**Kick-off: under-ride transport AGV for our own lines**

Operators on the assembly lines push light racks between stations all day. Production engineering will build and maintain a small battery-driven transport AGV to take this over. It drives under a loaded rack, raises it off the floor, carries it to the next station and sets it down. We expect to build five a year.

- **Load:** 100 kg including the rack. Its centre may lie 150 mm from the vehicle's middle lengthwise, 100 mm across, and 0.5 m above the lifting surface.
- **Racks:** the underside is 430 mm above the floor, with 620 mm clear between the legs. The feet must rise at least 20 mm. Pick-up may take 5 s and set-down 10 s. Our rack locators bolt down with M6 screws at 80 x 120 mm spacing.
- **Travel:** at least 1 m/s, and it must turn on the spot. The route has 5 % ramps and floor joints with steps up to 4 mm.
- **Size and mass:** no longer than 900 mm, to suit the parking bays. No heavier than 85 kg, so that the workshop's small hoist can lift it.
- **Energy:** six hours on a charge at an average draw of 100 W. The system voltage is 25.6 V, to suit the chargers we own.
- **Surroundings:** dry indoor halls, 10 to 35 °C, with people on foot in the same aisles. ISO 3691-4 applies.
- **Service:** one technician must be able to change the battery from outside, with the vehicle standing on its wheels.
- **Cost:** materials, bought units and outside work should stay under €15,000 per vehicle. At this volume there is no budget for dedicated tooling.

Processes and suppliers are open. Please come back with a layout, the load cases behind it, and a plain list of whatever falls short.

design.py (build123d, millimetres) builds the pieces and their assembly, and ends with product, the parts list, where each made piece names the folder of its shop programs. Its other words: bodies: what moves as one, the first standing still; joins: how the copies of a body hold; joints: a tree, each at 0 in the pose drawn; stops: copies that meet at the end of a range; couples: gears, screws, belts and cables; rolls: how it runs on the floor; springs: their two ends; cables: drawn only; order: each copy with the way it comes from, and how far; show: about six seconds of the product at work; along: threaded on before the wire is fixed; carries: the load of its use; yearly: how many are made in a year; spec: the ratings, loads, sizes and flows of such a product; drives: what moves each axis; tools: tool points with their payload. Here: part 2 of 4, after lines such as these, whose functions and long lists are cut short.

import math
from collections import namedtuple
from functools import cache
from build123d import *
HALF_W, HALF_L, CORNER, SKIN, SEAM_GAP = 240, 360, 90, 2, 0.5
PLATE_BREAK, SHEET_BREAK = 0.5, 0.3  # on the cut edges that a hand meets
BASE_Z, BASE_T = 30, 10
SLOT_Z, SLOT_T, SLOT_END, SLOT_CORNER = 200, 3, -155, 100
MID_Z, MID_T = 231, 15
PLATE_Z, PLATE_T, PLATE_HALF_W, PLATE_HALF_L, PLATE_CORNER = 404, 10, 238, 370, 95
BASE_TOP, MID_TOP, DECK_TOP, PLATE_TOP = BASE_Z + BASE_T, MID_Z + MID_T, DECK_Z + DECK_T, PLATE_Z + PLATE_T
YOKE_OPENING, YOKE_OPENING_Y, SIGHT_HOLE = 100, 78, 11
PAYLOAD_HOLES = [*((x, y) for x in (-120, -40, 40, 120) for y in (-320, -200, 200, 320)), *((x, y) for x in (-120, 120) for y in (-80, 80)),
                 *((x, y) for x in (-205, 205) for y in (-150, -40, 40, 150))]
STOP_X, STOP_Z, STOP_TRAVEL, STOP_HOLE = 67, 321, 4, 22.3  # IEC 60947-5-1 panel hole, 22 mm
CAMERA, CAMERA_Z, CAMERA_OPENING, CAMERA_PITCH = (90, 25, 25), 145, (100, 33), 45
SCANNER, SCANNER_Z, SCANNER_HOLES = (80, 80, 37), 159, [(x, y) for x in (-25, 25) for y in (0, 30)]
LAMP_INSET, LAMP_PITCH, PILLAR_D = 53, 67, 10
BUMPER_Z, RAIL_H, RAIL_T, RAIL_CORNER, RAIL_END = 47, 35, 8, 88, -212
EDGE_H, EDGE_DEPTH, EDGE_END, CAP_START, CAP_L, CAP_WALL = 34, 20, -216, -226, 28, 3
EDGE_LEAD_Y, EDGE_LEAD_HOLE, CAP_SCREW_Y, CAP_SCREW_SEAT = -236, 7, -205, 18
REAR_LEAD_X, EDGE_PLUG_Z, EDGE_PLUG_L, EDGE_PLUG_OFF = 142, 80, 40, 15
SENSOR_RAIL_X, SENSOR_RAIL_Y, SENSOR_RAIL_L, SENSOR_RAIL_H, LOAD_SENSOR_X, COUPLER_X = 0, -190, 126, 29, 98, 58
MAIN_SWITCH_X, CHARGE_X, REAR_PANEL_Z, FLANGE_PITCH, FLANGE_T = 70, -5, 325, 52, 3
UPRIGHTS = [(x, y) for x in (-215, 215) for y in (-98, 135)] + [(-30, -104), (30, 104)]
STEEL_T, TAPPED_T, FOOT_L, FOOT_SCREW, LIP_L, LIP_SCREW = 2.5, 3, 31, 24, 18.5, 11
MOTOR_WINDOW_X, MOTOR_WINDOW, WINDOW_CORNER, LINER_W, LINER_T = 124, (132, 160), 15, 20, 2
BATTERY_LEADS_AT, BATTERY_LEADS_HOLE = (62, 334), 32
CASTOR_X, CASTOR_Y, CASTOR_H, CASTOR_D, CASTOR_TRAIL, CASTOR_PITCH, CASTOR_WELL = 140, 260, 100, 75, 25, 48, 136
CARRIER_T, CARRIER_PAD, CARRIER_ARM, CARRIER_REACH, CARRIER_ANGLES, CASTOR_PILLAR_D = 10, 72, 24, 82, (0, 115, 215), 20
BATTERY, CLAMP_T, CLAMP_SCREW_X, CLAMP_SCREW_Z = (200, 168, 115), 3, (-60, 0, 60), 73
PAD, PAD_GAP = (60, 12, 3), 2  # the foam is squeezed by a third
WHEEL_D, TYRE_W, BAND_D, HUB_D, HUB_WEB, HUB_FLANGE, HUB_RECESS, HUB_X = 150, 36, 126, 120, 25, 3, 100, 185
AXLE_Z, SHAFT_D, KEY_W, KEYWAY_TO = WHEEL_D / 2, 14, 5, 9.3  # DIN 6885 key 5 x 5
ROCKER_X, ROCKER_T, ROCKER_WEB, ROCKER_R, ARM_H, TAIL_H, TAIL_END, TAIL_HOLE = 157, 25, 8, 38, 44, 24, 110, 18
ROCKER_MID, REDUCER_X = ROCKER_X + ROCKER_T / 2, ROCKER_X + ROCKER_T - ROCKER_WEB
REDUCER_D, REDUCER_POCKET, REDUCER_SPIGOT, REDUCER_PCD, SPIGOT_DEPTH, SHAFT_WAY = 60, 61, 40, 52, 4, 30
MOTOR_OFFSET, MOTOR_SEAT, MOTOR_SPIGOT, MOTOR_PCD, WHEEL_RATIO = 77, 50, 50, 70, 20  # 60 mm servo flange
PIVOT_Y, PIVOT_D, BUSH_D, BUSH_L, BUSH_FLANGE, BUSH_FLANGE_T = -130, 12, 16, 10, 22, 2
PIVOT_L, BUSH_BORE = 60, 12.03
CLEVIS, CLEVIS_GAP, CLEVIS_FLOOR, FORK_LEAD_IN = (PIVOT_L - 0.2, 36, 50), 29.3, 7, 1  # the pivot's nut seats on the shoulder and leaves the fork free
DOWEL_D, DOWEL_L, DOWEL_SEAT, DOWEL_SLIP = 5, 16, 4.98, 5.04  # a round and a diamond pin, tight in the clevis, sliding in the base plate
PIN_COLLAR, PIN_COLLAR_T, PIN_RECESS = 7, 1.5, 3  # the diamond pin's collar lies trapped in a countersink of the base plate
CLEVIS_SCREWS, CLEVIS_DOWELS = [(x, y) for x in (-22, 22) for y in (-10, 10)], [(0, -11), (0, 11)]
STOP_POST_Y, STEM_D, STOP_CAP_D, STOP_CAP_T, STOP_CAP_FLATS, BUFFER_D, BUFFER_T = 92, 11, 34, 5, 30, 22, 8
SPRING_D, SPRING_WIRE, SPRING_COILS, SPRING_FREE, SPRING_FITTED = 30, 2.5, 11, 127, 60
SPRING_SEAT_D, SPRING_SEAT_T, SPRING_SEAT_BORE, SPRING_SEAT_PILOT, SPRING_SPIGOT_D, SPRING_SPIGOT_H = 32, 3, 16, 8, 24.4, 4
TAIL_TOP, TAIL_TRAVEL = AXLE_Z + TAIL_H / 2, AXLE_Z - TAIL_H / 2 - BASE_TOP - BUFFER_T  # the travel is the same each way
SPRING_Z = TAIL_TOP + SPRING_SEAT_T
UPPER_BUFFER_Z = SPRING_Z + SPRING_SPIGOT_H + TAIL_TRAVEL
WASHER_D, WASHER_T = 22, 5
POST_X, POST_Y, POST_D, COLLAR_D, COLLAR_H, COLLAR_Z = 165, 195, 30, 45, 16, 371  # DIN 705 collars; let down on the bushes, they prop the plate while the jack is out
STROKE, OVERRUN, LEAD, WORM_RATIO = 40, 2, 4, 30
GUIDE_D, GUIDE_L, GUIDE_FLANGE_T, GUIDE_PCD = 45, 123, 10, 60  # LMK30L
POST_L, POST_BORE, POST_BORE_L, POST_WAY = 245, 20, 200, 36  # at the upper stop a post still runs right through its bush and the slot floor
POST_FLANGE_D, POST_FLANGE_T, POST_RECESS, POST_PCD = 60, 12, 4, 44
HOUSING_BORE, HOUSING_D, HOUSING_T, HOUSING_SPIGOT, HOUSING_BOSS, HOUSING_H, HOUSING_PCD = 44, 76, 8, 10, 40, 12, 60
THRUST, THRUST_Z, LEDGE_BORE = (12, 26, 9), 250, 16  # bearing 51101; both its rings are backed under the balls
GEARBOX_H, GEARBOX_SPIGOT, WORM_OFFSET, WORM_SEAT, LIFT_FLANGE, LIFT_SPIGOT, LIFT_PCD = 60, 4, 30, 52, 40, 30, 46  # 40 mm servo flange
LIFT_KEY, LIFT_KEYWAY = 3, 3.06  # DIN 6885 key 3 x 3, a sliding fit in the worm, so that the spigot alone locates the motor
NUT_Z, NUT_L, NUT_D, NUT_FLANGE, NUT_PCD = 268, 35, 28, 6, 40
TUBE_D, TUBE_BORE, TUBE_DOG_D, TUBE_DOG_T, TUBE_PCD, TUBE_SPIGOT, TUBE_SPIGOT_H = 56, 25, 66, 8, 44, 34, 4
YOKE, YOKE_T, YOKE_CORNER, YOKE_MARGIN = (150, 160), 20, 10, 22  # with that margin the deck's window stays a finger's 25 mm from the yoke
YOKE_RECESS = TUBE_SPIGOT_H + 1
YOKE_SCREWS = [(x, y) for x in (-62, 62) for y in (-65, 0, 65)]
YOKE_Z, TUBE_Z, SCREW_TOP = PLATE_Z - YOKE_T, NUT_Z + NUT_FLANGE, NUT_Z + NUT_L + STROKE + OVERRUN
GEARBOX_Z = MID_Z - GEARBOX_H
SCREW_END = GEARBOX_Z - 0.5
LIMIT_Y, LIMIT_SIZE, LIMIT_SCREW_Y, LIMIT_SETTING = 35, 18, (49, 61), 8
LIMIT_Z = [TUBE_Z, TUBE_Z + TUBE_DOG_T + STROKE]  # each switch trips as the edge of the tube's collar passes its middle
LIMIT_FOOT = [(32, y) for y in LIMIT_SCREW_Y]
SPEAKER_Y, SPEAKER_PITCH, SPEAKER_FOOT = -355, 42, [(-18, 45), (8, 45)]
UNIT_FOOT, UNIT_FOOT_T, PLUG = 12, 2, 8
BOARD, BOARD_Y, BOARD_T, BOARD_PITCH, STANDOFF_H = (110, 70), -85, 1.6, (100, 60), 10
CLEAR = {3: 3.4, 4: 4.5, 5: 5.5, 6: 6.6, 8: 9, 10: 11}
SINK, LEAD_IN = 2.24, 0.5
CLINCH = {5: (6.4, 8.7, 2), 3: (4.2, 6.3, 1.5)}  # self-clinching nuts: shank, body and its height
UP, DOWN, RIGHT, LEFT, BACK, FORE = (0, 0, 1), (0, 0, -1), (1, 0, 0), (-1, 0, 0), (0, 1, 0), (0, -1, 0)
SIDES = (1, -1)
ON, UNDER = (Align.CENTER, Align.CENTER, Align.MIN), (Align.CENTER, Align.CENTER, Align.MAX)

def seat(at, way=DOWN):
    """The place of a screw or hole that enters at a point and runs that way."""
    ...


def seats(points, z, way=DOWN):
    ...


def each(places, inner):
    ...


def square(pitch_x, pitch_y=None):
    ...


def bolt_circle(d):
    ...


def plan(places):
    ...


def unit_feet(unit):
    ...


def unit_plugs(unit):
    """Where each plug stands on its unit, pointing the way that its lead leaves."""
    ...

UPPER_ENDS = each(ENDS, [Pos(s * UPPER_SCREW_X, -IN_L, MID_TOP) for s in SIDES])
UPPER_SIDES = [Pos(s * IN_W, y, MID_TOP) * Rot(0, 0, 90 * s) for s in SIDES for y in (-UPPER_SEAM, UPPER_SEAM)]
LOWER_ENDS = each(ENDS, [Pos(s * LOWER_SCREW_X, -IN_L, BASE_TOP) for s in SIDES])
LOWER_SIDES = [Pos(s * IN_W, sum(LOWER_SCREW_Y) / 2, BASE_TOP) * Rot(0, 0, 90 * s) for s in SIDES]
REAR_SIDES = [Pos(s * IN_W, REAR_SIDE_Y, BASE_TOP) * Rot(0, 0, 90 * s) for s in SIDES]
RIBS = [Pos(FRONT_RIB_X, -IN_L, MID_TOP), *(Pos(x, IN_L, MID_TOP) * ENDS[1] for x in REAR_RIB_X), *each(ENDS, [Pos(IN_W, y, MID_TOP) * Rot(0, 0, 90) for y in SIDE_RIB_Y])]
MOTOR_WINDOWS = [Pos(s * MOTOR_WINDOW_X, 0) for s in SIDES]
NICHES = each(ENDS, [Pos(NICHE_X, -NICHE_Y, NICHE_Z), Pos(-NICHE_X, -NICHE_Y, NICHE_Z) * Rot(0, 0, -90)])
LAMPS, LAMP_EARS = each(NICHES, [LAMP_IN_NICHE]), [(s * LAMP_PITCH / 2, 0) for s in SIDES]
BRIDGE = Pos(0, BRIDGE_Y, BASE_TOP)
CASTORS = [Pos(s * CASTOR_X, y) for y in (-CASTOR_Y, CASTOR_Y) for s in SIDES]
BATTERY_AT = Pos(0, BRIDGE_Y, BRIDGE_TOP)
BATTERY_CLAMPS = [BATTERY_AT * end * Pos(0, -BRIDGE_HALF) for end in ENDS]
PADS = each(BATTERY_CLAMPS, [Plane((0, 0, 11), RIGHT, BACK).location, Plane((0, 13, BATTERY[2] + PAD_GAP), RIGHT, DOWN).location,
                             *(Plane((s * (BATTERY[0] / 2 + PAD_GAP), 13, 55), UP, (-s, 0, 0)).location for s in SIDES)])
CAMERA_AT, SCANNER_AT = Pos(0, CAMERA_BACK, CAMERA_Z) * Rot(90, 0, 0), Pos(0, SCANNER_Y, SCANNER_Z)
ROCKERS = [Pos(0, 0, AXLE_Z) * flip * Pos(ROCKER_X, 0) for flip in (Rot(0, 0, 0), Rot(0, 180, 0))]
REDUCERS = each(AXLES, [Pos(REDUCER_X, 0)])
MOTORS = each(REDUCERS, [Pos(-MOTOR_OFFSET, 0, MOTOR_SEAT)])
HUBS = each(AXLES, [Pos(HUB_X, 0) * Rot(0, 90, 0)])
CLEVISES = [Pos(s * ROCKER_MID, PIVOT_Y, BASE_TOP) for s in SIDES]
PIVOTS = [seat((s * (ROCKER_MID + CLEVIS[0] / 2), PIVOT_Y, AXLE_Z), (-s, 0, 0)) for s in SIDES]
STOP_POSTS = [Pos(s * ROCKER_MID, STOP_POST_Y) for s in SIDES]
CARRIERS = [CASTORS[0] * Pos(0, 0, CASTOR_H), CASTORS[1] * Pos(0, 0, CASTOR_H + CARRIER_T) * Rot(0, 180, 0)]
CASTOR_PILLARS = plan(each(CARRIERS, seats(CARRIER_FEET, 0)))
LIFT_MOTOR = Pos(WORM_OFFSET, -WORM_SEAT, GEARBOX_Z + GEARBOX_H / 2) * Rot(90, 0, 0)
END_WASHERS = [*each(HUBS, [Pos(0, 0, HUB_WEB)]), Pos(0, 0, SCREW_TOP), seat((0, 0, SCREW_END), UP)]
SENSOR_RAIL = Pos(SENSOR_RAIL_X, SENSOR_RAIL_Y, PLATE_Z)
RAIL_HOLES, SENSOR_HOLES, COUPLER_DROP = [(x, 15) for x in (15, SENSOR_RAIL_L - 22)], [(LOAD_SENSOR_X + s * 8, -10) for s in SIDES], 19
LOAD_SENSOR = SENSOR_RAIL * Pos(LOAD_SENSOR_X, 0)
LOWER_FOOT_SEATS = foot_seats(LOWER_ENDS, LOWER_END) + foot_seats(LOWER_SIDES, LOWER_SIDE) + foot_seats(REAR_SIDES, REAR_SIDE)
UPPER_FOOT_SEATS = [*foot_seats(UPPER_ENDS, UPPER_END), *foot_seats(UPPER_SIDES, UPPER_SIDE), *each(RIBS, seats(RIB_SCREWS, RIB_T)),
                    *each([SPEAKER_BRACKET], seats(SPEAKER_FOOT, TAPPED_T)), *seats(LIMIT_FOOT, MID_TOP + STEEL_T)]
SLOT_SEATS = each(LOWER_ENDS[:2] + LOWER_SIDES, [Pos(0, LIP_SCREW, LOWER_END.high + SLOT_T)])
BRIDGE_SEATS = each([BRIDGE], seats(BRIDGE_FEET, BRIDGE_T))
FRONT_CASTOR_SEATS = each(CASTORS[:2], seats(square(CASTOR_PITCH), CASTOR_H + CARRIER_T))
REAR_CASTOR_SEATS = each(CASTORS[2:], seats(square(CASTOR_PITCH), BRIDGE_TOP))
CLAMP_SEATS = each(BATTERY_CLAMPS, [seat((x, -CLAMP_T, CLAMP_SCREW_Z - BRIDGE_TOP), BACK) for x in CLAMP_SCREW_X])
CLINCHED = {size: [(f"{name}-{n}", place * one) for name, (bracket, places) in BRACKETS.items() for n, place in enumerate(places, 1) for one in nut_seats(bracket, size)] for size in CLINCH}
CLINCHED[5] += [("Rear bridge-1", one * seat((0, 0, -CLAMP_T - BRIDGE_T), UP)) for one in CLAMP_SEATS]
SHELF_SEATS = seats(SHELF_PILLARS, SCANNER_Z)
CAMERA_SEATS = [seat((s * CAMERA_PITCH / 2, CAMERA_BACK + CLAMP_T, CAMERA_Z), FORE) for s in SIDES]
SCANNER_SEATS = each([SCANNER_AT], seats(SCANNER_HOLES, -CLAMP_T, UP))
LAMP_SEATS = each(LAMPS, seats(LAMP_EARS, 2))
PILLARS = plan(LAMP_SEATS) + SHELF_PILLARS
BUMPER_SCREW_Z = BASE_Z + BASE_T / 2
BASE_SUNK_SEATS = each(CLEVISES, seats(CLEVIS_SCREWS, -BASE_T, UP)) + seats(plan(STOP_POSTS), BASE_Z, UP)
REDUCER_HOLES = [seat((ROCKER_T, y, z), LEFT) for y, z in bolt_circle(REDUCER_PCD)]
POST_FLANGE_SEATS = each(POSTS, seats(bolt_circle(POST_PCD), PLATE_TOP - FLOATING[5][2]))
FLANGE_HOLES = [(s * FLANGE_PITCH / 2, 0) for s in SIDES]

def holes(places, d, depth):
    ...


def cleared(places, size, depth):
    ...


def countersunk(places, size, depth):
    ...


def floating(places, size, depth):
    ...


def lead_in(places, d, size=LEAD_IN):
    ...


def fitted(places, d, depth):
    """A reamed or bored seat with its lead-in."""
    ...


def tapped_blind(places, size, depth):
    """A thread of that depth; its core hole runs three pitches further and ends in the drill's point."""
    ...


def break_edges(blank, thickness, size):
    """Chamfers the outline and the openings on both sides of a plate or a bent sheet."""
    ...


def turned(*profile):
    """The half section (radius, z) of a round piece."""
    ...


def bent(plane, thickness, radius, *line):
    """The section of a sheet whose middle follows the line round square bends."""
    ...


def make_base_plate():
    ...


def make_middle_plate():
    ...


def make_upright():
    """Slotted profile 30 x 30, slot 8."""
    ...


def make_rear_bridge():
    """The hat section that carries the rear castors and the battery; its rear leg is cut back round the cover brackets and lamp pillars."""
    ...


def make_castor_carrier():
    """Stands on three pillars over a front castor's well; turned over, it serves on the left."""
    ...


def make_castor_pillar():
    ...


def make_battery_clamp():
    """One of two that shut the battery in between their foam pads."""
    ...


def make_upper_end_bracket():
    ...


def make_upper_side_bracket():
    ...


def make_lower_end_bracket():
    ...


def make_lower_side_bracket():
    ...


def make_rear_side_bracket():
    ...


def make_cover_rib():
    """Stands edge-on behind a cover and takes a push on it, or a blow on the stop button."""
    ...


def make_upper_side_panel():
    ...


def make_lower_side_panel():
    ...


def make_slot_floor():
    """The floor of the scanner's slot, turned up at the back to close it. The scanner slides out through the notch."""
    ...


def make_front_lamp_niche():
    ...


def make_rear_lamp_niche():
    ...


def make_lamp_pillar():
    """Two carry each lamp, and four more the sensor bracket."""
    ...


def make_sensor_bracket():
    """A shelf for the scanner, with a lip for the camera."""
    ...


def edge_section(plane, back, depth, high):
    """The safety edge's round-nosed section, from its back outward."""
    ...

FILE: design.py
def make_right_bumper_cap():
    """Holds an end of the edge down in its rail; it lies against the cover at x = 0 and is screwed to the base plate."""
    play, rail_play = 0.2, 0.6
    with BuildPart() as cap:
        extrude(edge_section(Plane.XZ, 0, RAIL_T + EDGE_DEPTH + CAP_WALL, RAIL_H + 2 * CAP_WALL), CAP_L, dir=BACK)
        chamfer(cap.faces().sort_by(Axis.Y)[-1].edges().filter_by(lambda e: e.center().X > 0), 2)
        extrude(edge_section(Plane.XZ, 0, RAIL_T + EDGE_DEPTH + play, EDGE_H + 2 * play), EDGE_END - CAP_START, dir=BACK, mode=Mode.SUBTRACT)
        Box(RAIL_T + rail_play, RAIL_END - CAP_START + rail_play, RAIL_H + 2 * rail_play, align=(Align.MIN, Align.MIN, Align.CENTER), mode=Mode.SUBTRACT)
        screw = (CAP_SCREW_SEAT, CAP_SCREW_Y - CAP_START, BUMPER_SCREW_Z - BUMPER_Z)
        cleared([seat(screw, LEFT)], 4, CAP_SCREW_SEAT)
        holes([seat(screw, RIGHT)], 7.6, EDGE_DEPTH)
    return cap.part


def make_left_bumper_cap():
    with BuildPart() as cap:
        add(mirror(make_right_bumper_cap(), about=Plane.YZ, mode=Mode.PRIVATE))
    return cap.part


# Drive modules
def rocker_outline():
    with BuildSketch(Plane.YZ) as outline:
        Circle(ROCKER_R)
        SlotCenterPoint((PIVOT_Y / 2, 0), (PIVOT_Y, 0), ARM_H)
        Rectangle(TAIL_END, TAIL_H, align=(Align.MIN, Align.CENTER))
        fillet(outline.vertices().filter_by_position(Axis.X, -ROCKER_R, ROCKER_R), 20)
    return outline.sketch


def make_rocker():
    with BuildPart() as rocker:
        extrude(rocker_outline(), ROCKER_T, dir=RIGHT)
        axle, pivot = seat((0, 0, 0), RIGHT), seat((0, PIVOT_Y, 0), RIGHT)
        fitted([axle], REDUCER_POCKET, ROCKER_T - ROCKER_WEB)
        fitted([axle * Pos(0, 0, ROCKER_WEB - ROCKER_T)], REDUCER_SPIGOT, SPIGOT_DEPTH)
        holes([axle], SHAFT_WAY, ROCKER_T)
        fitted([pivot, seat((ROCKER_T, PIVOT_Y, 0), LEFT)], BUSH_D, ROCKER_T)
        countersunk(REDUCER_HOLES, 5, ROCKER_WEB)
        fitted([seat((ROCKER_T / 2, STOP_POST_Y, s * TAIL_H / 2), (0, 0, -s)) for s in SIDES], TAIL_HOLE, TAIL_H)  # led in from both edges: turned over, it serves on the left
    return rocker.part


def make_clevis():
    with BuildPart() as clevis:
        Box(*CLEVIS, align=ON)
        with Locations((0, 0, CLEVIS_FLOOR)):
            Box(CLEVIS_GAP, CLEVIS[1], CLEVIS[2], align=ON, mode=Mode.SUBTRACT)
        chamfer(clevis.edges().filter_by(Axis.Y).group_by(Axis.Z)[-1].sort_by(Axis.X)[1:3], FORK_LEAD_IN)
        fitted([seat((s * CLEVIS[0] / 2, 0, AXLE_Z - BASE_TOP), (-s, 0, 0)) for s in SIDES], PIVOT_D, CLEVIS[0])
        fitted(seats(CLEVIS_DOWELS, 0, UP), DOWEL_SEAT, CLEVIS_FLOOR)
        tapped_blind(seats(CLEVIS_SCREWS, 0, UP), 6, 12)
    return clevis.part


def make_pivot_bush():
    r, bore = BUSH_D / 2 + 0.02, BUSH_BORE / 2  # 0.04 tight in the rocker; the bore closes to 12 as it is pressed in
    with BuildPart() as bush:
        revolve(turned((bore, BUSH_FLANGE_T), (bore, -BUSH_L), (r - 0.5, -BUSH_L), (r, 0.5 - BUSH_L), (r, 0), (BUSH_FLANGE / 2, 0), (BUSH_FLANGE / 2, BUSH_FLANGE_T)))
        lead_in([seat((0, 0, BUSH_FLANGE_T)), seat((0, 0, -BUSH_L), UP)], BUSH_BORE)
    return bush.part


def make_stop_post():
    """Stands in the rocker's tail, with a buffer below the tail and one above; its cap holds the spring down."""
    stem, body, spigot, rim = STEM_D / 2, BUFFER_D / 2, SPRING_SPIGOT_D / 2, STOP_CAP_D / 2
    shoulder, cap = UPPER_BUFFER_Z + BUFFER_T - BASE_TOP, SPRING_Z + SPRING_FITTED - BASE_TOP
    with BuildPart() as post:
        revolve(turned((0, 0), (stem - 0.5, 0), (stem, 0.5), (stem, shoulder), (body, shoulder), (body, cap - SPRING_SPIGOT_H - 2), (spigot, cap - SPRING_SPIGOT_H), (spigot, cap),
                       (rim, cap), (rim, cap + STOP_CAP_T), (0, cap + STOP_CAP_T)))
        Box(STOP_CAP_FLATS, 2 * STOP_CAP_D, cap + STOP_CAP_T, align=ON, mode=Mode.INTERSECT)  # flats for a spanner
        tapped_blind([seat((0, 0, 0), UP)], 6, 12)
    return post.part


def make_spring_seat():
    """Centres the spring on the rocker's tail; its spigot meets the upper buffer."""
    pilot, bore, spigot, top = TAIL_HOLE / 2 + 0.02, SPRING_SEAT_BORE / 2, SPRING_SPIGOT_D / 2, SPRING_SEAT_T + SPRING_SPIGOT_H  # 0.04 tight in the rocker
    with BuildPart() as part:
        revolve(turned((bore, -SPRING_SEAT_PILOT), (pilot - 0.5, -SPRING_SEAT_PILOT), (pilot, 0.5 - SPRING_SEAT_PILOT), (pilot, 0), (SPRING_SEAT_D / 2, 0), (SPRING_SEAT_D / 2, SPRING_SEAT_T),
                       (spigot, SPRING_SEAT_T), (spigot, top - 0.5), (spigot - 0.5, top), (bore, top)))
    return part.part


def make_rocker_spring():
    return ring(SPRING_D, SPRING_D - 2 * SPRING_WIRE, SPRING_FITTED)


def ring(outside, inside, high):
    with BuildPart() as part:
        with BuildSketch():
            Circle(outside / 2)
            Circle(inside / 2, mode=Mode.SUBTRACT)
        extrude(amount=high)
    return part.part


def make_buffer():
    return ring(BUFFER_D, STEM_D + 0.4, BUFFER_T)


def hub_profile():
    r, top = HUB_D / 2 + 0.04, HUB_FLANGE + TYRE_W  # 0.08 tight in the tyre's steel band
    return [(BAND_D / 2, 0), (BAND_D / 2, HUB_FLANGE), (r, HUB_FLANGE), (r, top - 1), (r - 1, top)]


def make_wheel_hub():
    top, bore = HUB_FLANGE + TYRE_W, SHAFT_D / 2
    with BuildPart() as hub:
        revolve(turned(*hub_profile(), (HUB_RECESS / 2, top), (HUB_RECESS / 2, HUB_WEB), (bore, HUB_WEB), (bore, 0.5), (bore + 0.5, 0)))
        Box(KEYWAY_TO, KEY_W, HUB_WEB, align=(Align.MIN, Align.CENTER, Align.MIN), mode=Mode.SUBTRACT)
        with PolarLocations(33, 6):
            Cylinder(11, HUB_WEB, align=ON, mode=Mode.SUBTRACT)
    return hub.part


def make_end_washer():
    return ring(WASHER_D, CLEAR[5], WASHER_T)


# Lift
def make_load_plate():
    with BuildPart() as plate:
        with BuildSketch():  # no opening that would let fingers in under the plate
            RectangleRounded(2 * PLATE_HALF_W, 2 * PLATE_HALF_L, PLATE_CORNER)
        extrude(amount=PLATE_T)
        break_edges(plate, PLATE_T, PLATE_BREAK)
        holes(seats(PAYLOAD_HOLES, PLATE_T), 6, PLATE_T)
        floating(seats(plan(POST_FLANGE_SEATS), PLATE_T), 5, PLATE_T)  # the posts and the jack find their own places under the plate
        floating(seats(YOKE_SCREWS, PLATE_T), 6, PLATE_T)
        holes(seats(plan(each([SENSOR_RAIL], seats(RAIL_HOLES, 0))), PLATE_T), 4, PLATE_T)
        sight = seats(plan([LOAD_SENSOR * Pos(0, -6)]), PLATE_T)  # the load sensor looks through here
        holes(sight, SIGHT_HOLE, PLATE_T)
        lead_in(sight, SIGHT_HOLE, PLATE_BREAK)
    return plate.part


def make_lift_post():
    with BuildPart() as post:
        Cylinder(POST_D / 2, POST_L, align=UNDER)
        chamfer(post.edges().filter_by(GeomType.CIRCLE), 1)
        tapped_blind([seat((0, 0, 0))], 10, 20)
        holes([seat((0, 0, -POST_L), UP)], POST_BORE, POST_BORE_L)  # the soft core is drilled out for lightness
    return post.part


def make_post_flange():
    r, recess = POST_FLANGE_D / 2, POST_D / 2 + 0.03
    with BuildPart() as flange:
        revolve(turned((0, POST_RECESS), (recess, POST_RECESS), (recess, 0), (r - 1, 0), (r, 1), (r, POST_FLANGE_T), (0, POST_FLANGE_T)))
        lead_in([seat((0, 0, 0), UP)], 2 * recess)
        countersunk([seat((0, 0, POST_FLANGE_T))], 10, POST_FLANGE_T)
        holes(seats(bolt_circle(POST_PCD), POST_FLANGE_T), 5, POST_FLANGE_T)
    return flange.part


def make_thrust_housing():
    """Carries the lead screw's thrust bearing on the middle plate."""
    spigot, thrust, bore, ledge, low = HOUSING_BORE / 2 - 0.02, THRUST[1] / 2 + 0.2, LEDGE_BORE / 2, THRUST_Z - MID_TOP, -HOUSING_SPIGOT
    with BuildPart() as housing:
        revolve(turned((bore, low), (spigot - 1, low), (spigot, low + 1), (spigot, 0), (HOUSING_D / 2, 0), (HOUSING_D / 2, HOUSING_T), (HOUSING_BOSS / 2, HOUSING_T),
                       (HOUSING_BOSS / 2, HOUSING_H), (thrust, HOUSING_H), (thrust, ledge), (bore, ledge)))
        lead_in([seat((0, 0, HOUSING_H))], 2 * thrust)
        cleared(seats(bolt_circle(HOUSING_PCD), HOUSING_T), 6, HOUSING_T)
    return housing.part


def make_lift_tube():
    """Stands on the nut; its collar trips the limit switches."""
    top, nut, spigot, bore = YOKE_Z - TUBE_Z, NUT_D / 2 + 0.04, TUBE_SPIGOT / 2 - 0.05, TUBE_BORE / 2  # nut and yoke are piloted on it
    with BuildPart() as tube:
        revolve(turned((nut + 0.5, 0), (TUBE_DOG_D / 2, 0), (TUBE_DOG_D / 2, TUBE_DOG_T), (TUBE_D / 2, TUBE_DOG_T), (TUBE_D / 2, top), (spigot, top), (spigot, top + TUBE_SPIGOT_H - 1),
                       (spigot - 1, top + TUBE_SPIGOT_H), (bore, top + TUBE_SPIGOT_H), (bore, NUT_L - 4), (nut, NUT_L - 4), (nut, 0.5)))
        tapped_blind(seats(bolt_circle(NUT_PCD), 0, UP), 5, 12)
        tapped_blind(seats(bolt_circle(TUBE_PCD), top), 6, 12)
    return tube.part


def make_lift_yoke():
    with BuildPart() as yoke:
        with BuildSketch():
            RectangleRounded(*YOKE, YOKE_CORNER)
            with Locations((0, YOKE_OPENING_Y)):
                RectangleRounded(YOKE_OPENING, YOKE_OPENING, 10, mode=Mode.SUBTRACT)
        extrude(amount=YOKE_T)
        break_edges(yoke, YOKE_T, PLATE_BREAK)
        holes([seat((0, 0, YOKE_T))], TUBE_BORE, YOKE_T)
        fitted([seat((0, 0, 0), UP)], TUBE_SPIGOT, YOKE_RECESS)
        countersunk(seats(bolt_circle(TUBE_PCD), YOKE_T), 6, YOKE_T)
        tapped_blind(seats(YOKE_SCREWS, YOKE_T), 6, 14)
    return yoke.part


def make_limit_bracket():
    web, middle = LIMIT_SIZE / 2 + STEEL_T / 2, MID_TOP + STEEL_T / 2
    with BuildPart() as bracket:
        extrude(bent(Plane.XZ.offset(-sum(LIMIT_SCREW_Y) / 2), STEEL_T, STEEL_T, (LIMIT_FOOT[0][0] + 8, middle), (web, middle), (web, LIMIT_Z[1] + 12)), 13, both=True)
        cleared(seats(LIMIT_FOOT, MID_TOP + STEEL_T), 5, STEEL_T)
        with BuildSketch(Plane.YZ.offset(LIMIT_SIZE / 2)):
            with Locations([(y, z) for y in LIMIT_SCREW_Y for z in LIMIT_Z]):
                SlotCenterToCenter(LIMIT_SETTING, CLEAR[3], rotation=90)
        extrude(amount=STEEL_T, mode=Mode.SUBTRACT)
    return bracket.part


def make_sensor_rail():
    """Hangs under the load plate with the load sensor and its coupler."""
    with BuildPart() as rail:
        extrude(bent(Plane.YZ, TAPPED_T, TAPPED_T, (23, -TAPPED_T / 2), (TAPPED_T / 2, -TAPPED_T / 2), (TAPPED_T / 2, -SENSOR_RAIL_H)), SENSOR_RAIL_L, dir=RIGHT)
        with Locations((SENSOR_RAIL_L, 0, -16)):
            Box(2 * (SENSOR_RAIL_L - COUPLER_X - 14), 10, 20, align=UNDER, mode=Mode.SUBTRACT)
        cleared(seats(RAIL_HOLES, 0), 4, TAPPED_T)
        holes([seat((x, 0, z), BACK) for x, z in SENSOR_HOLES], 3, TAPPED_T)
        holes([seat((COUPLER_X, 0, -COUPLER_DROP), BACK)], 12.3, TAPPED_T)
    return rail.part


def make_io_board():
    with BuildPart() as board:
        with BuildSketch():
            RectangleRounded(*BOARD, 3)
            with Locations(square(*BOARD_PITCH)):
                Circle(1.6, mode=Mode.SUBTRACT)
        extrude(amount=BOARD_T)
    return board.part


# Standard parts
@cache
def make_screw(kind, size, length):
    """ISO 4762 cap, ISO 10642 countersunk, ISO 7380 button or ISO 7045 pan head."""
    r, tip = size / 2, 0.12 * size
    head = {"cap": ({3: 5.5, 4: 7, 5: 8.5, 6: 10, 8: 13}.get(size), size), "sunk": (SINK * size, 0), "button": (1.9 * size, 0.55 * size), "pan": (1.9 * size, 0.74 * size)}
    wide, high = head[kind][0] / 2, head[kind][1]
    with BuildPart() as screw:
        under = [(r, r - wide)] if kind == "sunk" else [(r, 0)]
        revolve(turned((0, -length), (r - tip, -length), (r, tip - length), *under, (wide, 0), *([(wide, high)] if high else []), (0, high)))
        if high:
            fillet(screw.edges().filter_by(GeomType.CIRCLE).sort_by(Axis.Z)[-1], {"cap": 0.1, "button": 0.48, "pan": 0.5}[kind] * size)
        with BuildSketch(Plane.XY.offset(high)):
            if kind == "pan":
                Rectangle(size, 0.2 * size)
                Rectangle(0.2 * size, size)
            else:
                RegularPolygon((0.4 if kind == "cap" else 0.3) * size, 6, major_radius=False)
        extrude(amount=-0.42 * size, mode=Mode.SUBTRACT)
    return screw.part


@cache
def make_nut(size, flats, high, collar=0):
    with BuildPart() as nut:
        with BuildSketch():
            RegularPolygon(flats / 2, 6, major_radius=False)
        extrude(amount=high)
        Cylinder(0.47 * flats, high + collar, align=ON)
        Cylinder(size / 2, high + collar, align=ON, mode=Mode.SUBTRACT)
    return nut.part


def make_dowel():
    with BuildPart() as dowel:
        Cylinder(DOWEL_D / 2, DOWEL_L, align=ON)
        chamfer(dowel.edges().filter_by(GeomType.CIRCLE), 0.5)
    return dowel.part


def make_diamond_pin():
    with BuildPart() as pin:
        add(make_dowel())
        with BuildSketch():
            Circle(DOWEL_D)
            Polygon((3.4, 0), (0, 2.1), (-3.4, 0), (0, -2.1), align=None, mode=Mode.SUBTRACT)
        extrude(amount=BASE_T - 0.5, mode=Mode.SUBTRACT)
        with Locations((0, 0, BASE_T - 0.5)):
            Cylinder(PIN_COLLAR / 2, PIN_COLLAR_T, align=UNDER)
    return pin.part


def make_clinch_nut(size):
    shank, body, high = CLINCH[size]
    with BuildPart() as nut:
        revolve(turned((size / 2, -0.9), (shank / 2, -0.9), (shank / 2, 0), (body / 2, 0), (body / 2, high), (size / 2, high)))
    return nut.part


def make_foam_pad():
    with BuildPart() as pad:
        Box(*PAD, align=ON)
    return pad.part


def make_window_liner():
    with BuildPart() as liner:
        with BuildSketch():
            RectangleRounded(*MOTOR_WINDOW, WINDOW_CORNER)
            RectangleRounded(*(side - 2 * LINER_T for side in MOTOR_WINDOW), WINDOW_CORNER - LINER_T, mode=Mode.SUBTRACT)
        extrude(amount=LINER_W / 2, both=True)
    return liner.part


def make_battery_grommet():
    r = BATTERY_LEADS_HOLE / 2
    with BuildPart() as grommet:
        revolve(turned((r - 3, 2), (r - 3, -MID_T - 2), (r + 0.3, -MID_T - 2), (r + 0.3, 0), (r + 3, 0), (r + 3, 2)))
    return grommet.part


def make_set_screw():
    with BuildPart() as screw:
        revolve(turned((0, -8), (3.4, -8), (4, -7.4), (4, 0), (0, 0)))
        with BuildSketch():
            RegularPolygon(2, 6, major_radius=False)
        extrude(amount=-3, mode=Mode.SUBTRACT)
    return screw.part


def make_shoulder_screw():
    r = PIVOT_D / 2 - 0.025
    with BuildPart() as screw:
        revolve(turned((0, -PIVOT_L - 16), (4.2, -PIVOT_L - 16), (5, -PIVOT_L - 15), (5, -PIVOT_L), (r - 0.2, -PIVOT_L), (r, 0.2 - PIVOT_L), (r, 0), (9, 0), (9, 8), (8, 9), (0, 9)))
        with BuildSketch(Plane.XY.offset(9)):
            RegularPolygon(3, 6, major_radius=False)
        extrude(amount=-5, mode=Mode.SUBTRACT)
    return screw.part


def make_standoff():
    with BuildPart() as standoff:
        with BuildSketch():
            RegularPolygon(2.75, 6, major_radius=False)
        extrude(amount=STANDOFF_H)
        Cylinder(1.5, 6, align=UNDER)
        holes([seat((0, 0, STANDOFF_H))], 3, 8)
    return standoff.part


def make_key():
    with BuildPart() as key:
        Box(3.96, 3.96, 30, align=ON)
    return key.part


def make_collar():
    with BuildPart() as collar:
        add(ring(COLLAR_D, POST_D + 0.04, COLLAR_H))
        chamfer(collar.edges().filter_by(GeomType.CIRCLE).group_by(SortBy.RADIUS)[-1], 0.8)
        holes([seat((0, -COLLAR_D / 2, COLLAR_H / 2), BACK)], 8, COLLAR_D / 2)
    return collar.part


def make_ball_bush():
    with BuildPart() as bush:
        with BuildSketch():
            Rectangle(58, 58)
            Circle(37, mode=Mode.INTERSECT)
        extrude(amount=GUIDE_FLANGE_T)
        Cylinder(GUIDE_D / 2 - 0.015, GUIDE_L, align=ON)
        chamfer(bush.edges().sort_by(Axis.Z)[-1], 1)
        holes([seat((0, 0, GUIDE_L))], POST_D + 0.06, GUIDE_L)
        cleared(seats(bolt_circle(GUIDE_PCD), GUIDE_FLANGE_T), 6, GUIDE_FLANGE_T)
    return bush.part


# Bought units; the insides of motors, gearboxes, bearings and switches are left out, and the caps of the start and release buttons are drawn fixed
def plugs(places):
    """Keyed plugs, as they sit in their sockets."""
    with Locations(*places):
        Box(9, 8, PLUG, align=ON)
        with Locations((0, 4.5)):
            Box(3, 1, PLUG - 2, align=ON)


def boxed(unit, fins=0):
    length, width, high = unit.size
    with BuildPart() as part:
        Box(length, width, high, align=ON)
        fillet(part.edges().filter_by(Axis.Z), 3)
        Box(length + 2 * UNIT_FOOT, width - 6, UNIT_FOOT_T, align=ON)
        cleared(seats(unit_feet(unit), UNIT_FOOT_T), 4, UNIT_FOOT_T)
        if fins:
            with Locations((0, 0, high)), GridLocations(length / (fins + 1), 0, fins, 1):
                Box(5, width, 8, align=UNDER, mode=Mode.SUBTRACT)
        plugs(unit_plugs(unit).values())
    return part.part


def make_castor_plate():
    with BuildPart() as plate:
        with BuildSketch(Plane.XY.offset(CASTOR_H)):
            RectangleRounded(CASTOR_PITCH + 16, CASTOR_PITCH + 16, 6)
        extrude(amount=-3)
        revolve(turned((0, 80), (10, 80), (10, 82.9), (6, 82.9), (6, 92.1), (22, 92.1), (22, CASTOR_H), (0, CASTOR_H)))
        cleared(seats(square(CASTOR_PITCH), CASTOR_H), 6, 3)
    return plate.part


def make_castor_fork():
    axle = CASTOR_D / 2
    with BuildPart() as fork:
        with BuildSketch(Plane.YZ):
            Polygon((-18, 86), (-18, 76), (CASTOR_TRAIL - 8, axle - 7), (CASTOR_TRAIL + 8, axle - 7), (CASTOR_TRAIL + 8, axle + 10), (20, 86), align=None)
        extrude(amount=16, both=True)
        Box(26, 100, 83, align=ON, mode=Mode.SUBTRACT)
        revolve(turned((0, 83), (22, 83), (22, 92), (0, 92)))
        holes([seat((0, 0, 92))], 12.1, 9)
        with Locations((0, CASTOR_TRAIL, axle)):
            Cylinder(4, 35, rotation=(0, 90, 0))
    return fork.part


def make_castor_wheel():
    with BuildPart() as wheel:
        Cylinder(CASTOR_D / 2, 25.6)
        fillet(wheel.edges().filter_by(GeomType.CIRCLE), 5)
        Hole(4.05)
    return wheel.part


def make_tyre():
    with BuildPart() as tyre:
        add(ring(WHEEL_D, BAND_D, TYRE_W))
        fillet(tyre.edges().filter_by(GeomType.CIRCLE).group_by(SortBy.RADIUS)[-1], 4)
    return tyre.part


def make_tyre_band():
    with BuildPart() as band:
        add(ring(BAND_D, HUB_D, TYRE_W))
        lead_in([seat((0, 0, TYRE_W)), seat((0, 0, 0), UP)], HUB_D)
    return band.part


def make_reducer_case():
    """Right-angle planetary reducer: the output face at x = 0, the motor's face on top."""
    with BuildPart() as case:
        with Locations((-MOTOR_OFFSET, 0, MOTOR_SEAT)):
            Box(REDUCER_D, REDUCER_D, MOTOR_SEAT + REDUCER_D / 2, align=UNDER)
        chamfer(case.edges().filter_by(Axis.Z), 2)
        with Locations(seat((0, 0, 0), LEFT)):
            Cylinder(REDUCER_D / 2, MOTOR_OFFSET - REDUCER_D / 2 + 3, align=UNDER)
            Cylinder(REDUCER_SPIGOT / 2 - 0.015, 3, align=ON)
        holes([seat((3, 0, 0), LEFT)], 17.1, MOTOR_OFFSET)
        holes([seat((-18, 0, 0), LEFT)], 46, 20)
        top = seat((-MOTOR_OFFSET, 0, MOTOR_SEAT))
        holes([top], MOTOR_SPIGOT, 4)
        holes([top], 24.1, MOTOR_SEAT + 12)
        holes([top * Pos(0, 0, -26)], 40.2, 10)
        holes(each([top], seats(bolt_circle(MOTOR_PCD), 0)), 4, 10)
        holes([seat((0, y, z), LEFT) for y, z in bolt_circle(REDUCER_PCD)], 5, 11)
    return case.part


def make_reducer_output():
    """The keyed shaft with its planet carrier, along z from the reducer's face."""
    shoulder, r = HUB_X - REDUCER_X, SHAFT_D / 2 - 0.015
    end, inner = shoulder + HUB_WEB - 0.5, 12.2 - MOTOR_OFFSET
    with BuildPart() as shaft:
        revolve(turned((0, inner), (8.5, inner), (8.5, -37.9), (22, -37.9), (22, -18.1), (8.5, -18.1), (8.5, shoulder), (r, shoulder), (r, end - 0.5), (r - 0.5, end), (0, end)))
        with Locations((4, 0, shoulder + 2)):
            Box(KEY_W, KEY_W - 0.04, 20, align=(Align.MIN, Align.CENTER, Align.MIN))
        holes([seat((0, 0, end))], 5, 12)
    return shaft.part


def make_reducer_input():
    with BuildPart() as hub:
        revolve(turned((0, -MOTOR_SEAT - 11.9), (12, -MOTOR_SEAT - 11.9), (12, -35.95), (20, -35.95), (20, -26.05), (12, -26.05), (12, -6), (0, -6)))
        holes([seat((0, 0, 0))], SHAFT_D, 32)
        Box(KEYWAY_TO, KEY_W, 32, align=(Align.MIN, Align.CENTER, Align.MAX), mode=Mode.SUBTRACT)
    return hub.part


def motor_section(size, relief, z):
    """A servo's square body, relieved at the corners for its screws."""
    with BuildSketch(Plane.XY.offset(z)) as section:
        Rectangle(size, size)
        with Locations(square(size)):
            RectangleRounded(relief, relief, 4, mode=Mode.SUBTRACT)
    return section.sketch


MOTOR_PLUGS = {name: Plane((REDUCER_D / 2, 0, z), z_dir=RIGHT).location for name, z in (("power", 50), ("brake", 72), ("encoder", 90))}


def make_motor_stator():
    with BuildPart() as stator:
        Box(REDUCER_D, REDUCER_D, 6, align=ON)
        chamfer(stator.edges().filter_by(Axis.Z), 2)
        extrude(motor_section(REDUCER_D, 21, 6), 59)
        Cylinder(MOTOR_SPIGOT / 2 - 0.015, 3, align=UNDER)
        holes([seat((0, 0, 65))], SHAFT_D + 0.05, 68)
        holes([seat((0, 0, 56))], 33, 44)
        cleared(seats(bolt_circle(MOTOR_PCD), 6), 4, 6)
        plugs([MOTOR_PLUGS["power"]])
    return stator.part

def make_motor_brake():
    with BuildPart() as brake:
        extrude(motor_section(REDUCER_D, 21, 65), 32)
        holes([seat((0, 0, 97))], SHAFT_D + 0.5, 32)
        plugs([MOTOR_PLUGS["brake"], MOTOR_PLUGS["encoder"]])
    return brake.part


def make_motor_encoder():
    with BuildPart() as encoder:
        revolve(turned((0, 108), (8, 108), (8, 97), (26, 97), (26, 112), (23, 115), (0, 115)))
    return encoder.part


def make_motor_rotor():
    r = SHAFT_D / 2 - 0.01
    with BuildPart() as rotor:
        revolve(turned((0, -30), (r - 0.5, -30), (r, -29.5), (r, 12.1), (16, 12.1), (16, 55.9), (r, 55.9), (r, 105), (0, 105)))
        with Locations((4, 0, -28)):
            Box(KEY_W, KEY_W - 0.04, 20, align=(Align.MIN, Align.CENTER, Align.MIN))
    return rotor.part


WORM_FACE = Pos(0, 0, -GEARBOX_Z) * LIFT_MOTOR


def make_worm_case():
    with BuildPart() as case:
        Box(HOUSING_D, HOUSING_D, GEARBOX_H, align=ON)
        fillet(case.edges().filter_by(Axis.Z), 10)
        with Locations(WORM_FACE):
            Cylinder(19, WORM_SEAT + 38, align=UNDER)
            Box(LIFT_FLANGE, LIFT_FLANGE, 16, align=UNDER)
        Cylinder(HOUSING_BORE / 2 - 0.015, GEARBOX_H + GEARBOX_SPIGOT, align=ON)
        holes([seat((0, 0, 0), UP)], 22.1, GEARBOX_H + GEARBOX_SPIGOT)
        holes([seat((0, 0, GEARBOX_H / 2 + 10))], 47, 20)
        holes([WORM_FACE], LIFT_SPIGOT, 3)
        holes([WORM_FACE], 13.1, WORM_SEAT + 30)
        holes([WORM_FACE * Pos(0, 0, -10)], 22.2, 8)
        holes(each([WORM_FACE], seats(bolt_circle(LIFT_PCD), 0)), 4, 10)
        holes(seats(bolt_circle(HOUSING_PCD), GEARBOX_H), 6, 15)
    return case.part


def make_worm_wheel():
    """Its hollow shaft, in the gearbox's two bearings, is all that guides the lead screw."""
    bore, low, high = THRUST[0] / 2 + 0.015, GEARBOX_H / 2 - 9.9, GEARBOX_H / 2 + 9.9
    with BuildPart() as wheel:
        revolve(turned((bore, 0), (11, 0), (11, low), (23, low), (23, high), (11, high), (11, GEARBOX_H - 1), (bore, GEARBOX_H - 1)))
        lead_in([seat((0, 0, GEARBOX_H - 1))], 2 * bore)
        Box(7.8, 4, 30, align=(Align.MIN, Align.CENTER, Align.MIN), mode=Mode.SUBTRACT)
    return wheel.part


def make_worm():
    end = -WORM_SEAT - 29.9
    with BuildPart() as worm:
        revolve(turned((0, end), (6.5, end), (6.5, -17.95), (11, -17.95), (11, -10.05), (6.5, -10.05), (6.5, -4), (4, -4), (4, -26), (0, -26)))
        Box(5.4, LIFT_KEYWAY, 26, align=(Align.MIN, Align.CENTER, Align.MAX), mode=Mode.SUBTRACT)
    return worm.part


LIFT_MOTOR_PLUGS = {name: Plane((0, -LIFT_FLANGE / 2, z), z_dir=FORE).location for name, z in (("power", 40), ("encoder", 68))}


def make_lift_stator():
    with BuildPart() as stator:
        Box(LIFT_FLANGE, LIFT_FLANGE, 6, align=ON)
        extrude(motor_section(LIFT_FLANGE, 16, 6), 76)
        Cylinder(LIFT_SPIGOT / 2 - 0.015, 2.5, align=UNDER)
        holes([seat((0, 0, 76))], 8.05, 80)
        holes([seat((0, 0, 58))], 21, 48)
        cleared(seats(bolt_circle(LIFT_PCD), 6), 4, 6)
        plugs(LIFT_MOTOR_PLUGS.values())
    return stator.part


def make_lift_rotor():
    r = 3.99
    with BuildPart() as rotor:
        revolve(turned((0, -25), (r - 0.5, -25), (r, -24.5), (r, 10.1), (10, 10.1), (10, 57.9), (r, 57.9), (r, 74), (0, 74)))
        with Locations((2.2, 0, -22)):
            Box(LIFT_KEY, LIFT_KEY - 0.04, 14, align=(Align.MIN, Align.CENTER, Align.MIN))
    return rotor.part


def make_lead_screw():
    """Tr16 x 4, whirled to order with a collar, which stands on the thrust bearing and is the nut's lower stop."""
    journal, collar, shoulder, stop = THRUST[0] / 2, THRUST[1] / 2, THRUST_Z + THRUST[2], NUT_Z - OVERRUN
    with BuildPart() as screw:
        revolve(turned((0, SCREW_END), (journal - 0.5, SCREW_END), (journal, SCREW_END + 0.5), (journal, shoulder), (collar, shoulder), (collar, stop), (8, stop), (8, SCREW_TOP), (0, SCREW_TOP)))
        with Locations((3.5, 0, SCREW_END)):
            Box(4, 4, 30.5, align=(Align.MIN, Align.CENTER, Align.MIN), mode=Mode.SUBTRACT)
        holes([seat((0, 0, SCREW_TOP)), seat((0, 0, SCREW_END), UP)], 5, 12)
    return screw.part


def make_lift_nut():
    with BuildPart() as nut:
        revolve(turned((8.05, 0), (25.5, 0), (25.5, NUT_FLANGE), (NUT_D / 2, NUT_FLANGE), (NUT_D / 2, NUT_L), (8.05, NUT_L)))
        cleared(seats(bolt_circle(NUT_PCD), NUT_FLANGE), 5, NUT_FLANGE)
    return nut.part


BATTERY_PLUGS = {name: Pos(x, BATTERY[1] / 2 + 11, 74) for name, x in (("minus", 55), ("plus", 68))}


def make_battery():
    """Its handle and its sockets stand out through the rear clamp's window."""
    rear = BATTERY[1] / 2
    with BuildPart() as battery:
        Box(*BATTERY, align=ON)
        fillet(battery.edges(), 5)
        with BuildSketch(Plane.XY.offset(28)):
            with Locations((0, rear)):
                RectangleRounded(110, 50, 12)
                RectangleRounded(100, 42, 8, mode=Mode.SUBTRACT)
        extrude(amount=16)
        with Locations((47, rear, 74)):
            Box(29, 17, 14, align=(Align.MIN, Align.MIN, Align.MAX))
        plugs(BATTERY_PLUGS.values())
    return battery.part


SCANNER_PLUGS = {name: Plane((x, SCANNER[1] / 2, 18), z_dir=BACK).location for name, x in (("data", -22), ("safety", 0), ("speed", 22))}


def make_scanner_body():
    with BuildPart() as body:
        Box(*SCANNER, align=ON)
        fillet(body.edges().filter_by(Axis.Z), 6)
        holes(seats(SCANNER_HOLES, 0, UP), 4, 7)
        plugs(SCANNER_PLUGS.values())
    return body.part


def make_scanner_window():
    with BuildPart() as window:
        revolve(turned((0, SCANNER[2]), (21, SCANNER[2]), (21, 43), (25, 74), (25, 82), (23, 84), (0, 84)))
    return window.part


CAMERA_PLUG = Plane((1 - CAMERA[0] / 2, 0, 8), z_dir=LEFT).location


def make_camera_body():
    with BuildPart() as body:
        with BuildSketch():
            SlotOverall(*CAMERA[:2])
        extrude(amount=CAMERA[2])
        with BuildSketch(Plane.XY.offset(CAMERA[2])):
            SlotOverall(CAMERA[0] - 5, CAMERA[1] - 5)
        extrude(amount=-1.5, mode=Mode.SUBTRACT)
        holes(seats([(s * CAMERA_PITCH / 2, 0) for s in SIDES], 0, UP), 3, 4)
        plugs([CAMERA_PLUG])
    return body.part


def make_camera_glass():
    with BuildPart() as glass:
        with BuildSketch(Plane.XY.offset(CAMERA[2])):
            SlotOverall(CAMERA[0] - 5, CAMERA[1] - 5)
        extrude(amount=-1.5)
        holes(seats([(x, 0) for x in (-33, -11, 17, 32)], CAMERA[2]), 8, 0.6)
    return glass.part


def make_lamp_base():
    with BuildPart() as base:
        with BuildSketch():
            SlotOverall(LAMP_PITCH + 11, 11)
        extrude(amount=2)
        Cylinder(28, 8, align=ON)
        cleared(seats(LAMP_EARS, 2), 4, 2)
    return base.part


def make_lamp_leds():
    """Two tiers of green LEDs."""
    with BuildPart() as leds:
        revolve(turned((0, 8), (20, 8), (20, 20), (14, 20), (14, 31), (0, 31)))
        for radius, z in ((19, 15), (13, 26)):
            with Locations((0, 0, z)), PolarLocations(radius, 8):
                Box(6, 5, 5)
    return leds.part


def make_lamp_lens():
    with BuildPart() as lens:
        revolve(turned((23.5, 8), (25.5, 8), (24.5, 28), (18, 36), (0, 36), (0, 34), (17, 34), (22.7, 27)))
    return lens.part


def make_stop_bezel():
    with BuildPart() as bezel:
        revolve(turned((6.05, 4), (18, 4), (20, 2), (20, 0), (11, 0), (11, -14), (6.05, -14), (6.05, -6 - STOP_TRAVEL), (8, -6 - STOP_TRAVEL), (8, -4), (6.05, -4)))
    return bezel.part


def make_stop_head():
    with BuildPart() as head:
        revolve(turned((0, -9), (6, -9), (6, -6), (7.5, -6), (7.5, -4), (6, -4), (6, 8.5), (14.5, 8.5), (14.5, 17), (0, 17)))
        fillet(head.edges().filter_by(GeomType.CIRCLE).sort_by(Axis.Z)[-1], 2.5)
    return head.part


def rear_plugs(depth, *across):
    return [Plane((x, 0, -depth), z_dir=DOWN).location for x in across]


STOP_PLUG, = rear_plugs(38, 0)
SWITCH_PLUGS, CHARGE_PLUGS, (BUTTON_PLUG,), (COUPLER_PLUG,) = rear_plugs(28, -8, 8), rear_plugs(22, -7, 7), rear_plugs(22, 0), rear_plugs(10, 0)
PILOT_PLUG = Pos(0, 10) * rear_plugs(22, 0)[0]


def make_stop_contacts():
    with BuildPart() as block:
        with Locations((0, 0, -SKIN)):
            Cylinder(15, 38 - SKIN, align=UNDER)
        holes([seat((0, 0, -SKIN))], 22, 14)
        plugs([STOP_PLUG])
    return block.part


def flanged(d, depth, places):
    with BuildPart() as part:
        with BuildSketch():
            RectangleRounded(FLANGE_PITCH + 12, d + 8, 6)
        extrude(amount=FLANGE_T)
        Cylinder(d / 2, depth, align=UNDER)
        cleared(seats(FLANGE_HOLES, FLANGE_T), 4, FLANGE_T)
        plugs(places)
    return part.part


def make_main_switch():
    with BuildPart() as switch:
        add(flanged(36, 28, SWITCH_PLUGS))
        holes([seat((0, 0, 3))], 10.1, 14)
        holes([seat((0, 0, -7))], 16, 4)
    return switch.part


def make_main_switch_knob():
    with BuildPart() as knob:
        revolve(turned((0, -10.9), (7.5, -10.9), (7.5, -7.1), (5, -7.1), (5, 3.1), (15, 3.1), (15, 7), (0, 7)))
        with BuildSketch(Plane.XY.offset(7)):
            SlotOverall(28, 8, rotation=90)
        extrude(amount=9)
    return knob.part


def make_charge_socket():
    """Plus, minus and the pilot, which the charger's plug joins to minus."""
    with BuildPart() as socket:
        add(flanged(30, 22, [*CHARGE_PLUGS, PILOT_PLUG]))
        holes([seat((0, 0, 3))], 24, 12)
        with Locations([(x, y, -9) for x, y in ((-6, -3), (6, -3), (0, 6))]):
            Cylinder(1.5, 9, align=ON)
    return socket.part


def make_push_button():
    with BuildPart() as button:
        revolve(turned((0, -22), (8, -22), (8, 0), (10, 0), (10, 2), (6.5, 2), (6.5, 3.5), (0, 3.5)))
        plugs([BUTTON_PLUG])
    return button.part


def make_release_button():
    """Its cap lies sunk in a guard collar."""
    with BuildPart() as button:
        add(make_push_button())
        revolve(turned((10, 0), (13, 0), (13, 7), (12, 8), (10, 8)))
    return button.part


def make_edge_plug():
    """A plug and its socket, in a clip on the inside of the battery's door."""
    with BuildPart() as pair:
        Cylinder(5, EDGE_PLUG_L, align=ON)
        with Locations((0, EDGE_PLUG_OFF, 10)):
            Box(14, 2, 16, align=(Align.CENTER, Align.MAX, Align.CENTER))
            Box(4, EDGE_PLUG_OFF, 10, align=(Align.CENTER, Align.MAX, Align.CENTER))
    return pair.part


def make_coupler():
    with BuildPart() as coupler:
        revolve(turned((0, -10 - PLUG), (4, -10 - PLUG), (4, -10), (6, -10), (6, 0), (8.5, 0), (8.5, 4), (6, 4), (6, 12), (0, 12)))
    return coupler.part


def make_load_sensor():
    with BuildPart() as sensor:
        with Locations((0, -6, -3)):
            Box(25, 12, 26, align=UNDER)
        chamfer(sensor.edges().filter_by(Axis.Y), 1)
        with Locations((0, -6, -3)):
            Cylinder(4, 1, align=ON)
        cleared([seat((x - LOAD_SENSOR_X, -12, z), BACK) for x, z in SENSOR_HOLES], 3, 12)
    return sensor.part


def make_limit_switch():
    with BuildPart() as switch:
        Box(LIMIT_SIZE, 36, LIMIT_SIZE, align=(Align.CENTER, Align.MIN, Align.CENTER))
        chamfer(switch.edges().filter_by(Axis.Y), 1)
        cleared([seat((-LIMIT_SIZE / 2, y - LIMIT_Y, 0), RIGHT) for y in LIMIT_SCREW_Y], 3, LIMIT_SIZE)
    return switch.part


SPEAKER_PLUGS = [Pos(x, 0, 22) for x in (-7, 7)]


def make_speaker():
    with BuildPart() as speaker:
        with BuildSketch():
            RectangleRounded(SPEAKER_PITCH + 10, SPEAKER_PITCH + 10, 5)
        extrude(amount=3)
        revolve(turned((0, 3), (24, 3), (16, 13), (16, 22), (0, 22)))
        Cone(22, 8, 8, align=ON, mode=Mode.SUBTRACT)
        cleared(seats(square(SPEAKER_PITCH), 3), 3, 3)
        plugs(SPEAKER_PLUGS)
    return speaker.part


def make_antenna():
    with BuildPart() as antenna:
        Box(24, 24, 14, align=ON)
        fillet(antenna.edges().filter_by_position(Axis.Z, 1, 15), 2)
    return antenna.part


def make_lead_clip():
    with BuildPart() as clip:
        Box(14, 14, 2, align=ON)
        with Locations((0, 0, 8)):
            Cylinder(6.5, 12, rotation=(0, 90, 0))
        holes([seat((7, 0, 8), LEFT)], 4.6, 14)
    return clip.part


if __name__ == "__main__":
    cap, sunk, button, pan = (lambda size, length, kind=kind: make_screw(kind, size, length) for kind in ("cap", "sunk", "button", "pan"))

    def laid(piece, places, shift=Pos()):
        return [place * shift * piece for place in places]

    def z(height):
        return Pos(0, 0, height)

    upper_panel, lower_panel = make_upper_side_panel(), make_lower_side_panel()
    assembly = Compound(children=[
        z(BASE_Z) * make_base_plate(),  # Base plate-1
        z(MID_Z) * make_middle_plate(),  # Middle plate-1
        *laid(make_upright(), seats(UPRIGHTS, BASE_TOP)),  # Upright
        *laid(sunk(8, 30), seats(UPRIGHTS, BASE_Z, UP) + seats(UPRIGHTS, MID_TOP)),  # Upright screw
        BRIDGE * make_rear_bridge(),  # Rear bridge-1
        *laid(cap(6, 14), BRIDGE_SEATS),  # Bridge screw, thread lock
        *laid(make_castor_pillar(), seats(CASTOR_PILLARS, BASE_TOP)),  # Castor pillar
        *laid(sunk(8, 30), seats(CASTOR_PILLARS, BASE_Z, UP)),  # Castor pillar screw
        *laid(make_castor_carrier(), CARRIERS),  # Castor carrier
        *laid(cap(8, 25), seats(CASTOR_PILLARS, CASTOR_H + CARRIER_T)),  # Carrier screw, thread lock
        *laid(make_castor_plate(), CASTORS),  # Castor plate
        *laid(make_castor_fork(), CASTORS),  # Castor fork
        *laid(make_castor_wheel(), CASTORS, Pos(0, CASTOR_TRAIL, CASTOR_D / 2) * Rot(0, 90, 0)),  # Castor wheel
        *laid(cap(6, 25), FRONT_CASTOR_SEATS),  # Front castor screw
        *laid(cap(6, 20), REAR_CASTOR_SEATS),  # Rear castor screw
        *laid(make_nut(6, 10, 5.2, 1.8), seats(plan(FRONT_CASTOR_SEATS + REAR_CASTOR_SEATS), CASTOR_H - 3, UP)),  # Castor nut
        *laid(make_clevis(), CLEVISES),  # Clevis
        *laid(make_dowel(), CLEVISES, Pos(*CLEVIS_DOWELS[0], 0.5 - BASE_T)),  # Dowel
        *laid(make_diamond_pin(), CLEVISES, Pos(*CLEVIS_DOWELS[1], 0.5 - BASE_T)),  # Diamond pin
        *laid(sunk(6, 20), BASE_SUNK_SEATS),  # Base screw
        *laid(make_rocker(), ROCKERS),  # Rocker
        *laid(make_pivot_bush(), each(ROCKERS, [seat((ROCKER_T, PIVOT_Y, 0), LEFT), seat((0, PIVOT_Y, 0), RIGHT)])),  # Pivot bush
        *laid(make_shoulder_screw(), PIVOTS),  # Pivot screw
        *laid(ring(20, 10.5, 2), PIVOTS, seat((0, 0, -PIVOT_L), UP)),  # Pivot washer
        *laid(make_nut(10, 16, 8.4, 3), PIVOTS, seat((0, 0, -PIVOT_L - 2), UP)),  # Pivot nut
        *laid(make_reducer_case(), REDUCERS),  # Reducer case
        *laid(make_reducer_output(), REDUCERS, Rot(0, 90, 0)),  # Reducer output
        *laid(make_reducer_input(), MOTORS),  # Reducer input
        *laid(sunk(5, 16), each(ROCKERS, REDUCER_HOLES)),  # Reducer screw
        *laid(make_motor_stator(), MOTORS),  # Wheel motor stator
        *laid(make_motor_rotor(), MOTORS),  # Wheel motor rotor
        *laid(make_motor_brake(), MOTORS),  # Wheel motor brake
        *laid(make_motor_encoder(), MOTORS),  # Wheel motor encoder
        *laid(cap(4, 12), each(MOTORS, seats(bolt_circle(MOTOR_PCD), 6))),  # Motor screw
        *laid(make_wheel_hub(), HUBS),  # Wheel hub
        *laid(make_tyre(), HUBS, z(HUB_FLANGE)),  # Tyre
        *laid(make_tyre_band(), HUBS, z(HUB_FLANGE)),  # Tyre band
        *laid(make_end_washer(), END_WASHERS),  # End washer
        *laid(cap(5, 16), END_WASHERS, z(WASHER_T)),  # End screw, thread lock
        *laid(make_stop_post(), STOP_POSTS, z(BASE_TOP)),  # Stop post
        *laid(make_spring_seat(), STOP_POSTS, z(TAIL_TOP)),  # Spring seat
        *laid(make_rocker_spring(), STOP_POSTS, z(SPRING_Z)),  # Rocker spring
        *laid(make_buffer(), each(STOP_POSTS, [z(BASE_TOP), z(UPPER_BUFFER_Z)])),  # Buffer
        BATTERY_AT * make_battery(),  # Battery-1
        *laid(make_battery_clamp(), BATTERY_CLAMPS),  # Battery clamp
        *laid(make_foam_pad(), PADS),  # Foam pad
        *laid(cap(5, 12), CLAMP_SEATS),  # Clamp screw
        *laid(make_lower_end_bracket(), LOWER_ENDS),  # Lower end bracket
        *laid(make_lower_side_bracket(), LOWER_SIDES),  # Lower side bracket
        *laid(make_rear_side_bracket(), REAR_SIDES),  # Rear side bracket
        *laid(make_upper_end_bracket(), UPPER_ENDS),  # Upper end bracket
        *laid(make_upper_side_bracket(), UPPER_SIDES),  # Upper side bracket
        *laid(make_clinch_nut(5), [place for _, place in CLINCHED[5]]),  # Clinch nut M5
        *laid(make_clinch_nut(3), [place for _, place in CLINCHED[3]]),  # Clinch nut M3
        *laid(make_cover_rib(), RIBS),  # Cover rib
        *laid(make_window_liner(), MOTOR_WINDOWS, z(MID_Z + MID_T / 2)),  # Window liner
        Pos(*BATTERY_LEADS_AT, MID_TOP) * make_battery_grommet(),  # Battery lead grommet-1
        *laid(cap(5, 10), LOWER_FOOT_SEATS),  # Lower bracket screw
        *laid(cap(5, 10), UPPER_FOOT_SEATS),  # Upper bracket screw
        make_sensor_bracket(),  # Sensor bracket-1
        *laid(cap(4, 12), SHELF_SEATS),  # Sensor bracket screw
        SCANNER_AT * make_scanner_body(),  # Laser scanner-1
        SCANNER_AT * make_scanner_window(),  # Scanner window-1
        CAMERA_AT * make_camera_body(),  # Depth camera-1
        CAMERA_AT * make_camera_glass(),  # Camera glass-1
        *laid(cap(4, 8), SCANNER_SEATS),  # Scanner screw
        *laid(cap(3, 6), CAMERA_SEATS),  # Sensor screw
        *laid(make_lamp_pillar(), seats(PILLARS, BASE_TOP)),  # Lamp pillar
        *laid(sunk(4, 20), seats(PILLARS, BASE_Z, UP)),  # Pillar screw
        *laid(make_front_lamp_niche(), NICHES[:2]),  # Front lamp niche
        *laid(make_rear_lamp_niche(), NICHES[2:]),  # Rear lamp niche
        *laid(make_lamp_base(), LAMPS),  # Lamp base
        *laid(make_lamp_leds(), LAMPS),  # Lamp LEDs
        *laid(make_lamp_lens(), LAMPS),  # Lamp lens
        *laid(cap(4, 12), LAMP_SEATS),  # Lamp screw
        z(SLOT_Z) * make_slot_floor(),  # Slot floor-1
        *laid(sunk(3, 8), SLOT_SEATS),  # Slot floor screw
        z(MID_TOP) * make_thrust_housing(),  # Thrust housing-1
        z(THRUST_Z) * ring(THRUST[1], THRUST[0] + 1, THRUST[2] / 2),  # Thrust bearing housing ring-1
        z(THRUST_Z + THRUST[2] / 2) * ring(THRUST[1] - 0.5, THRUST[0], THRUST[2] / 2),  # Thrust bearing shaft ring-1
        z(GEARBOX_Z) * make_worm_case(),  # Worm gearbox-1
        z(GEARBOX_Z) * make_worm_wheel(),  # Worm wheel-1
        LIFT_MOTOR * make_worm(),  # Worm-1
        LIFT_MOTOR * make_lift_stator(),  # Lift motor stator-1
        LIFT_MOTOR * make_lift_rotor(),  # Lift motor rotor-1
        *laid(cap(4, 12), each([LIFT_MOTOR], seats(bolt_circle(LIFT_PCD), 6))),  # Lift motor screw
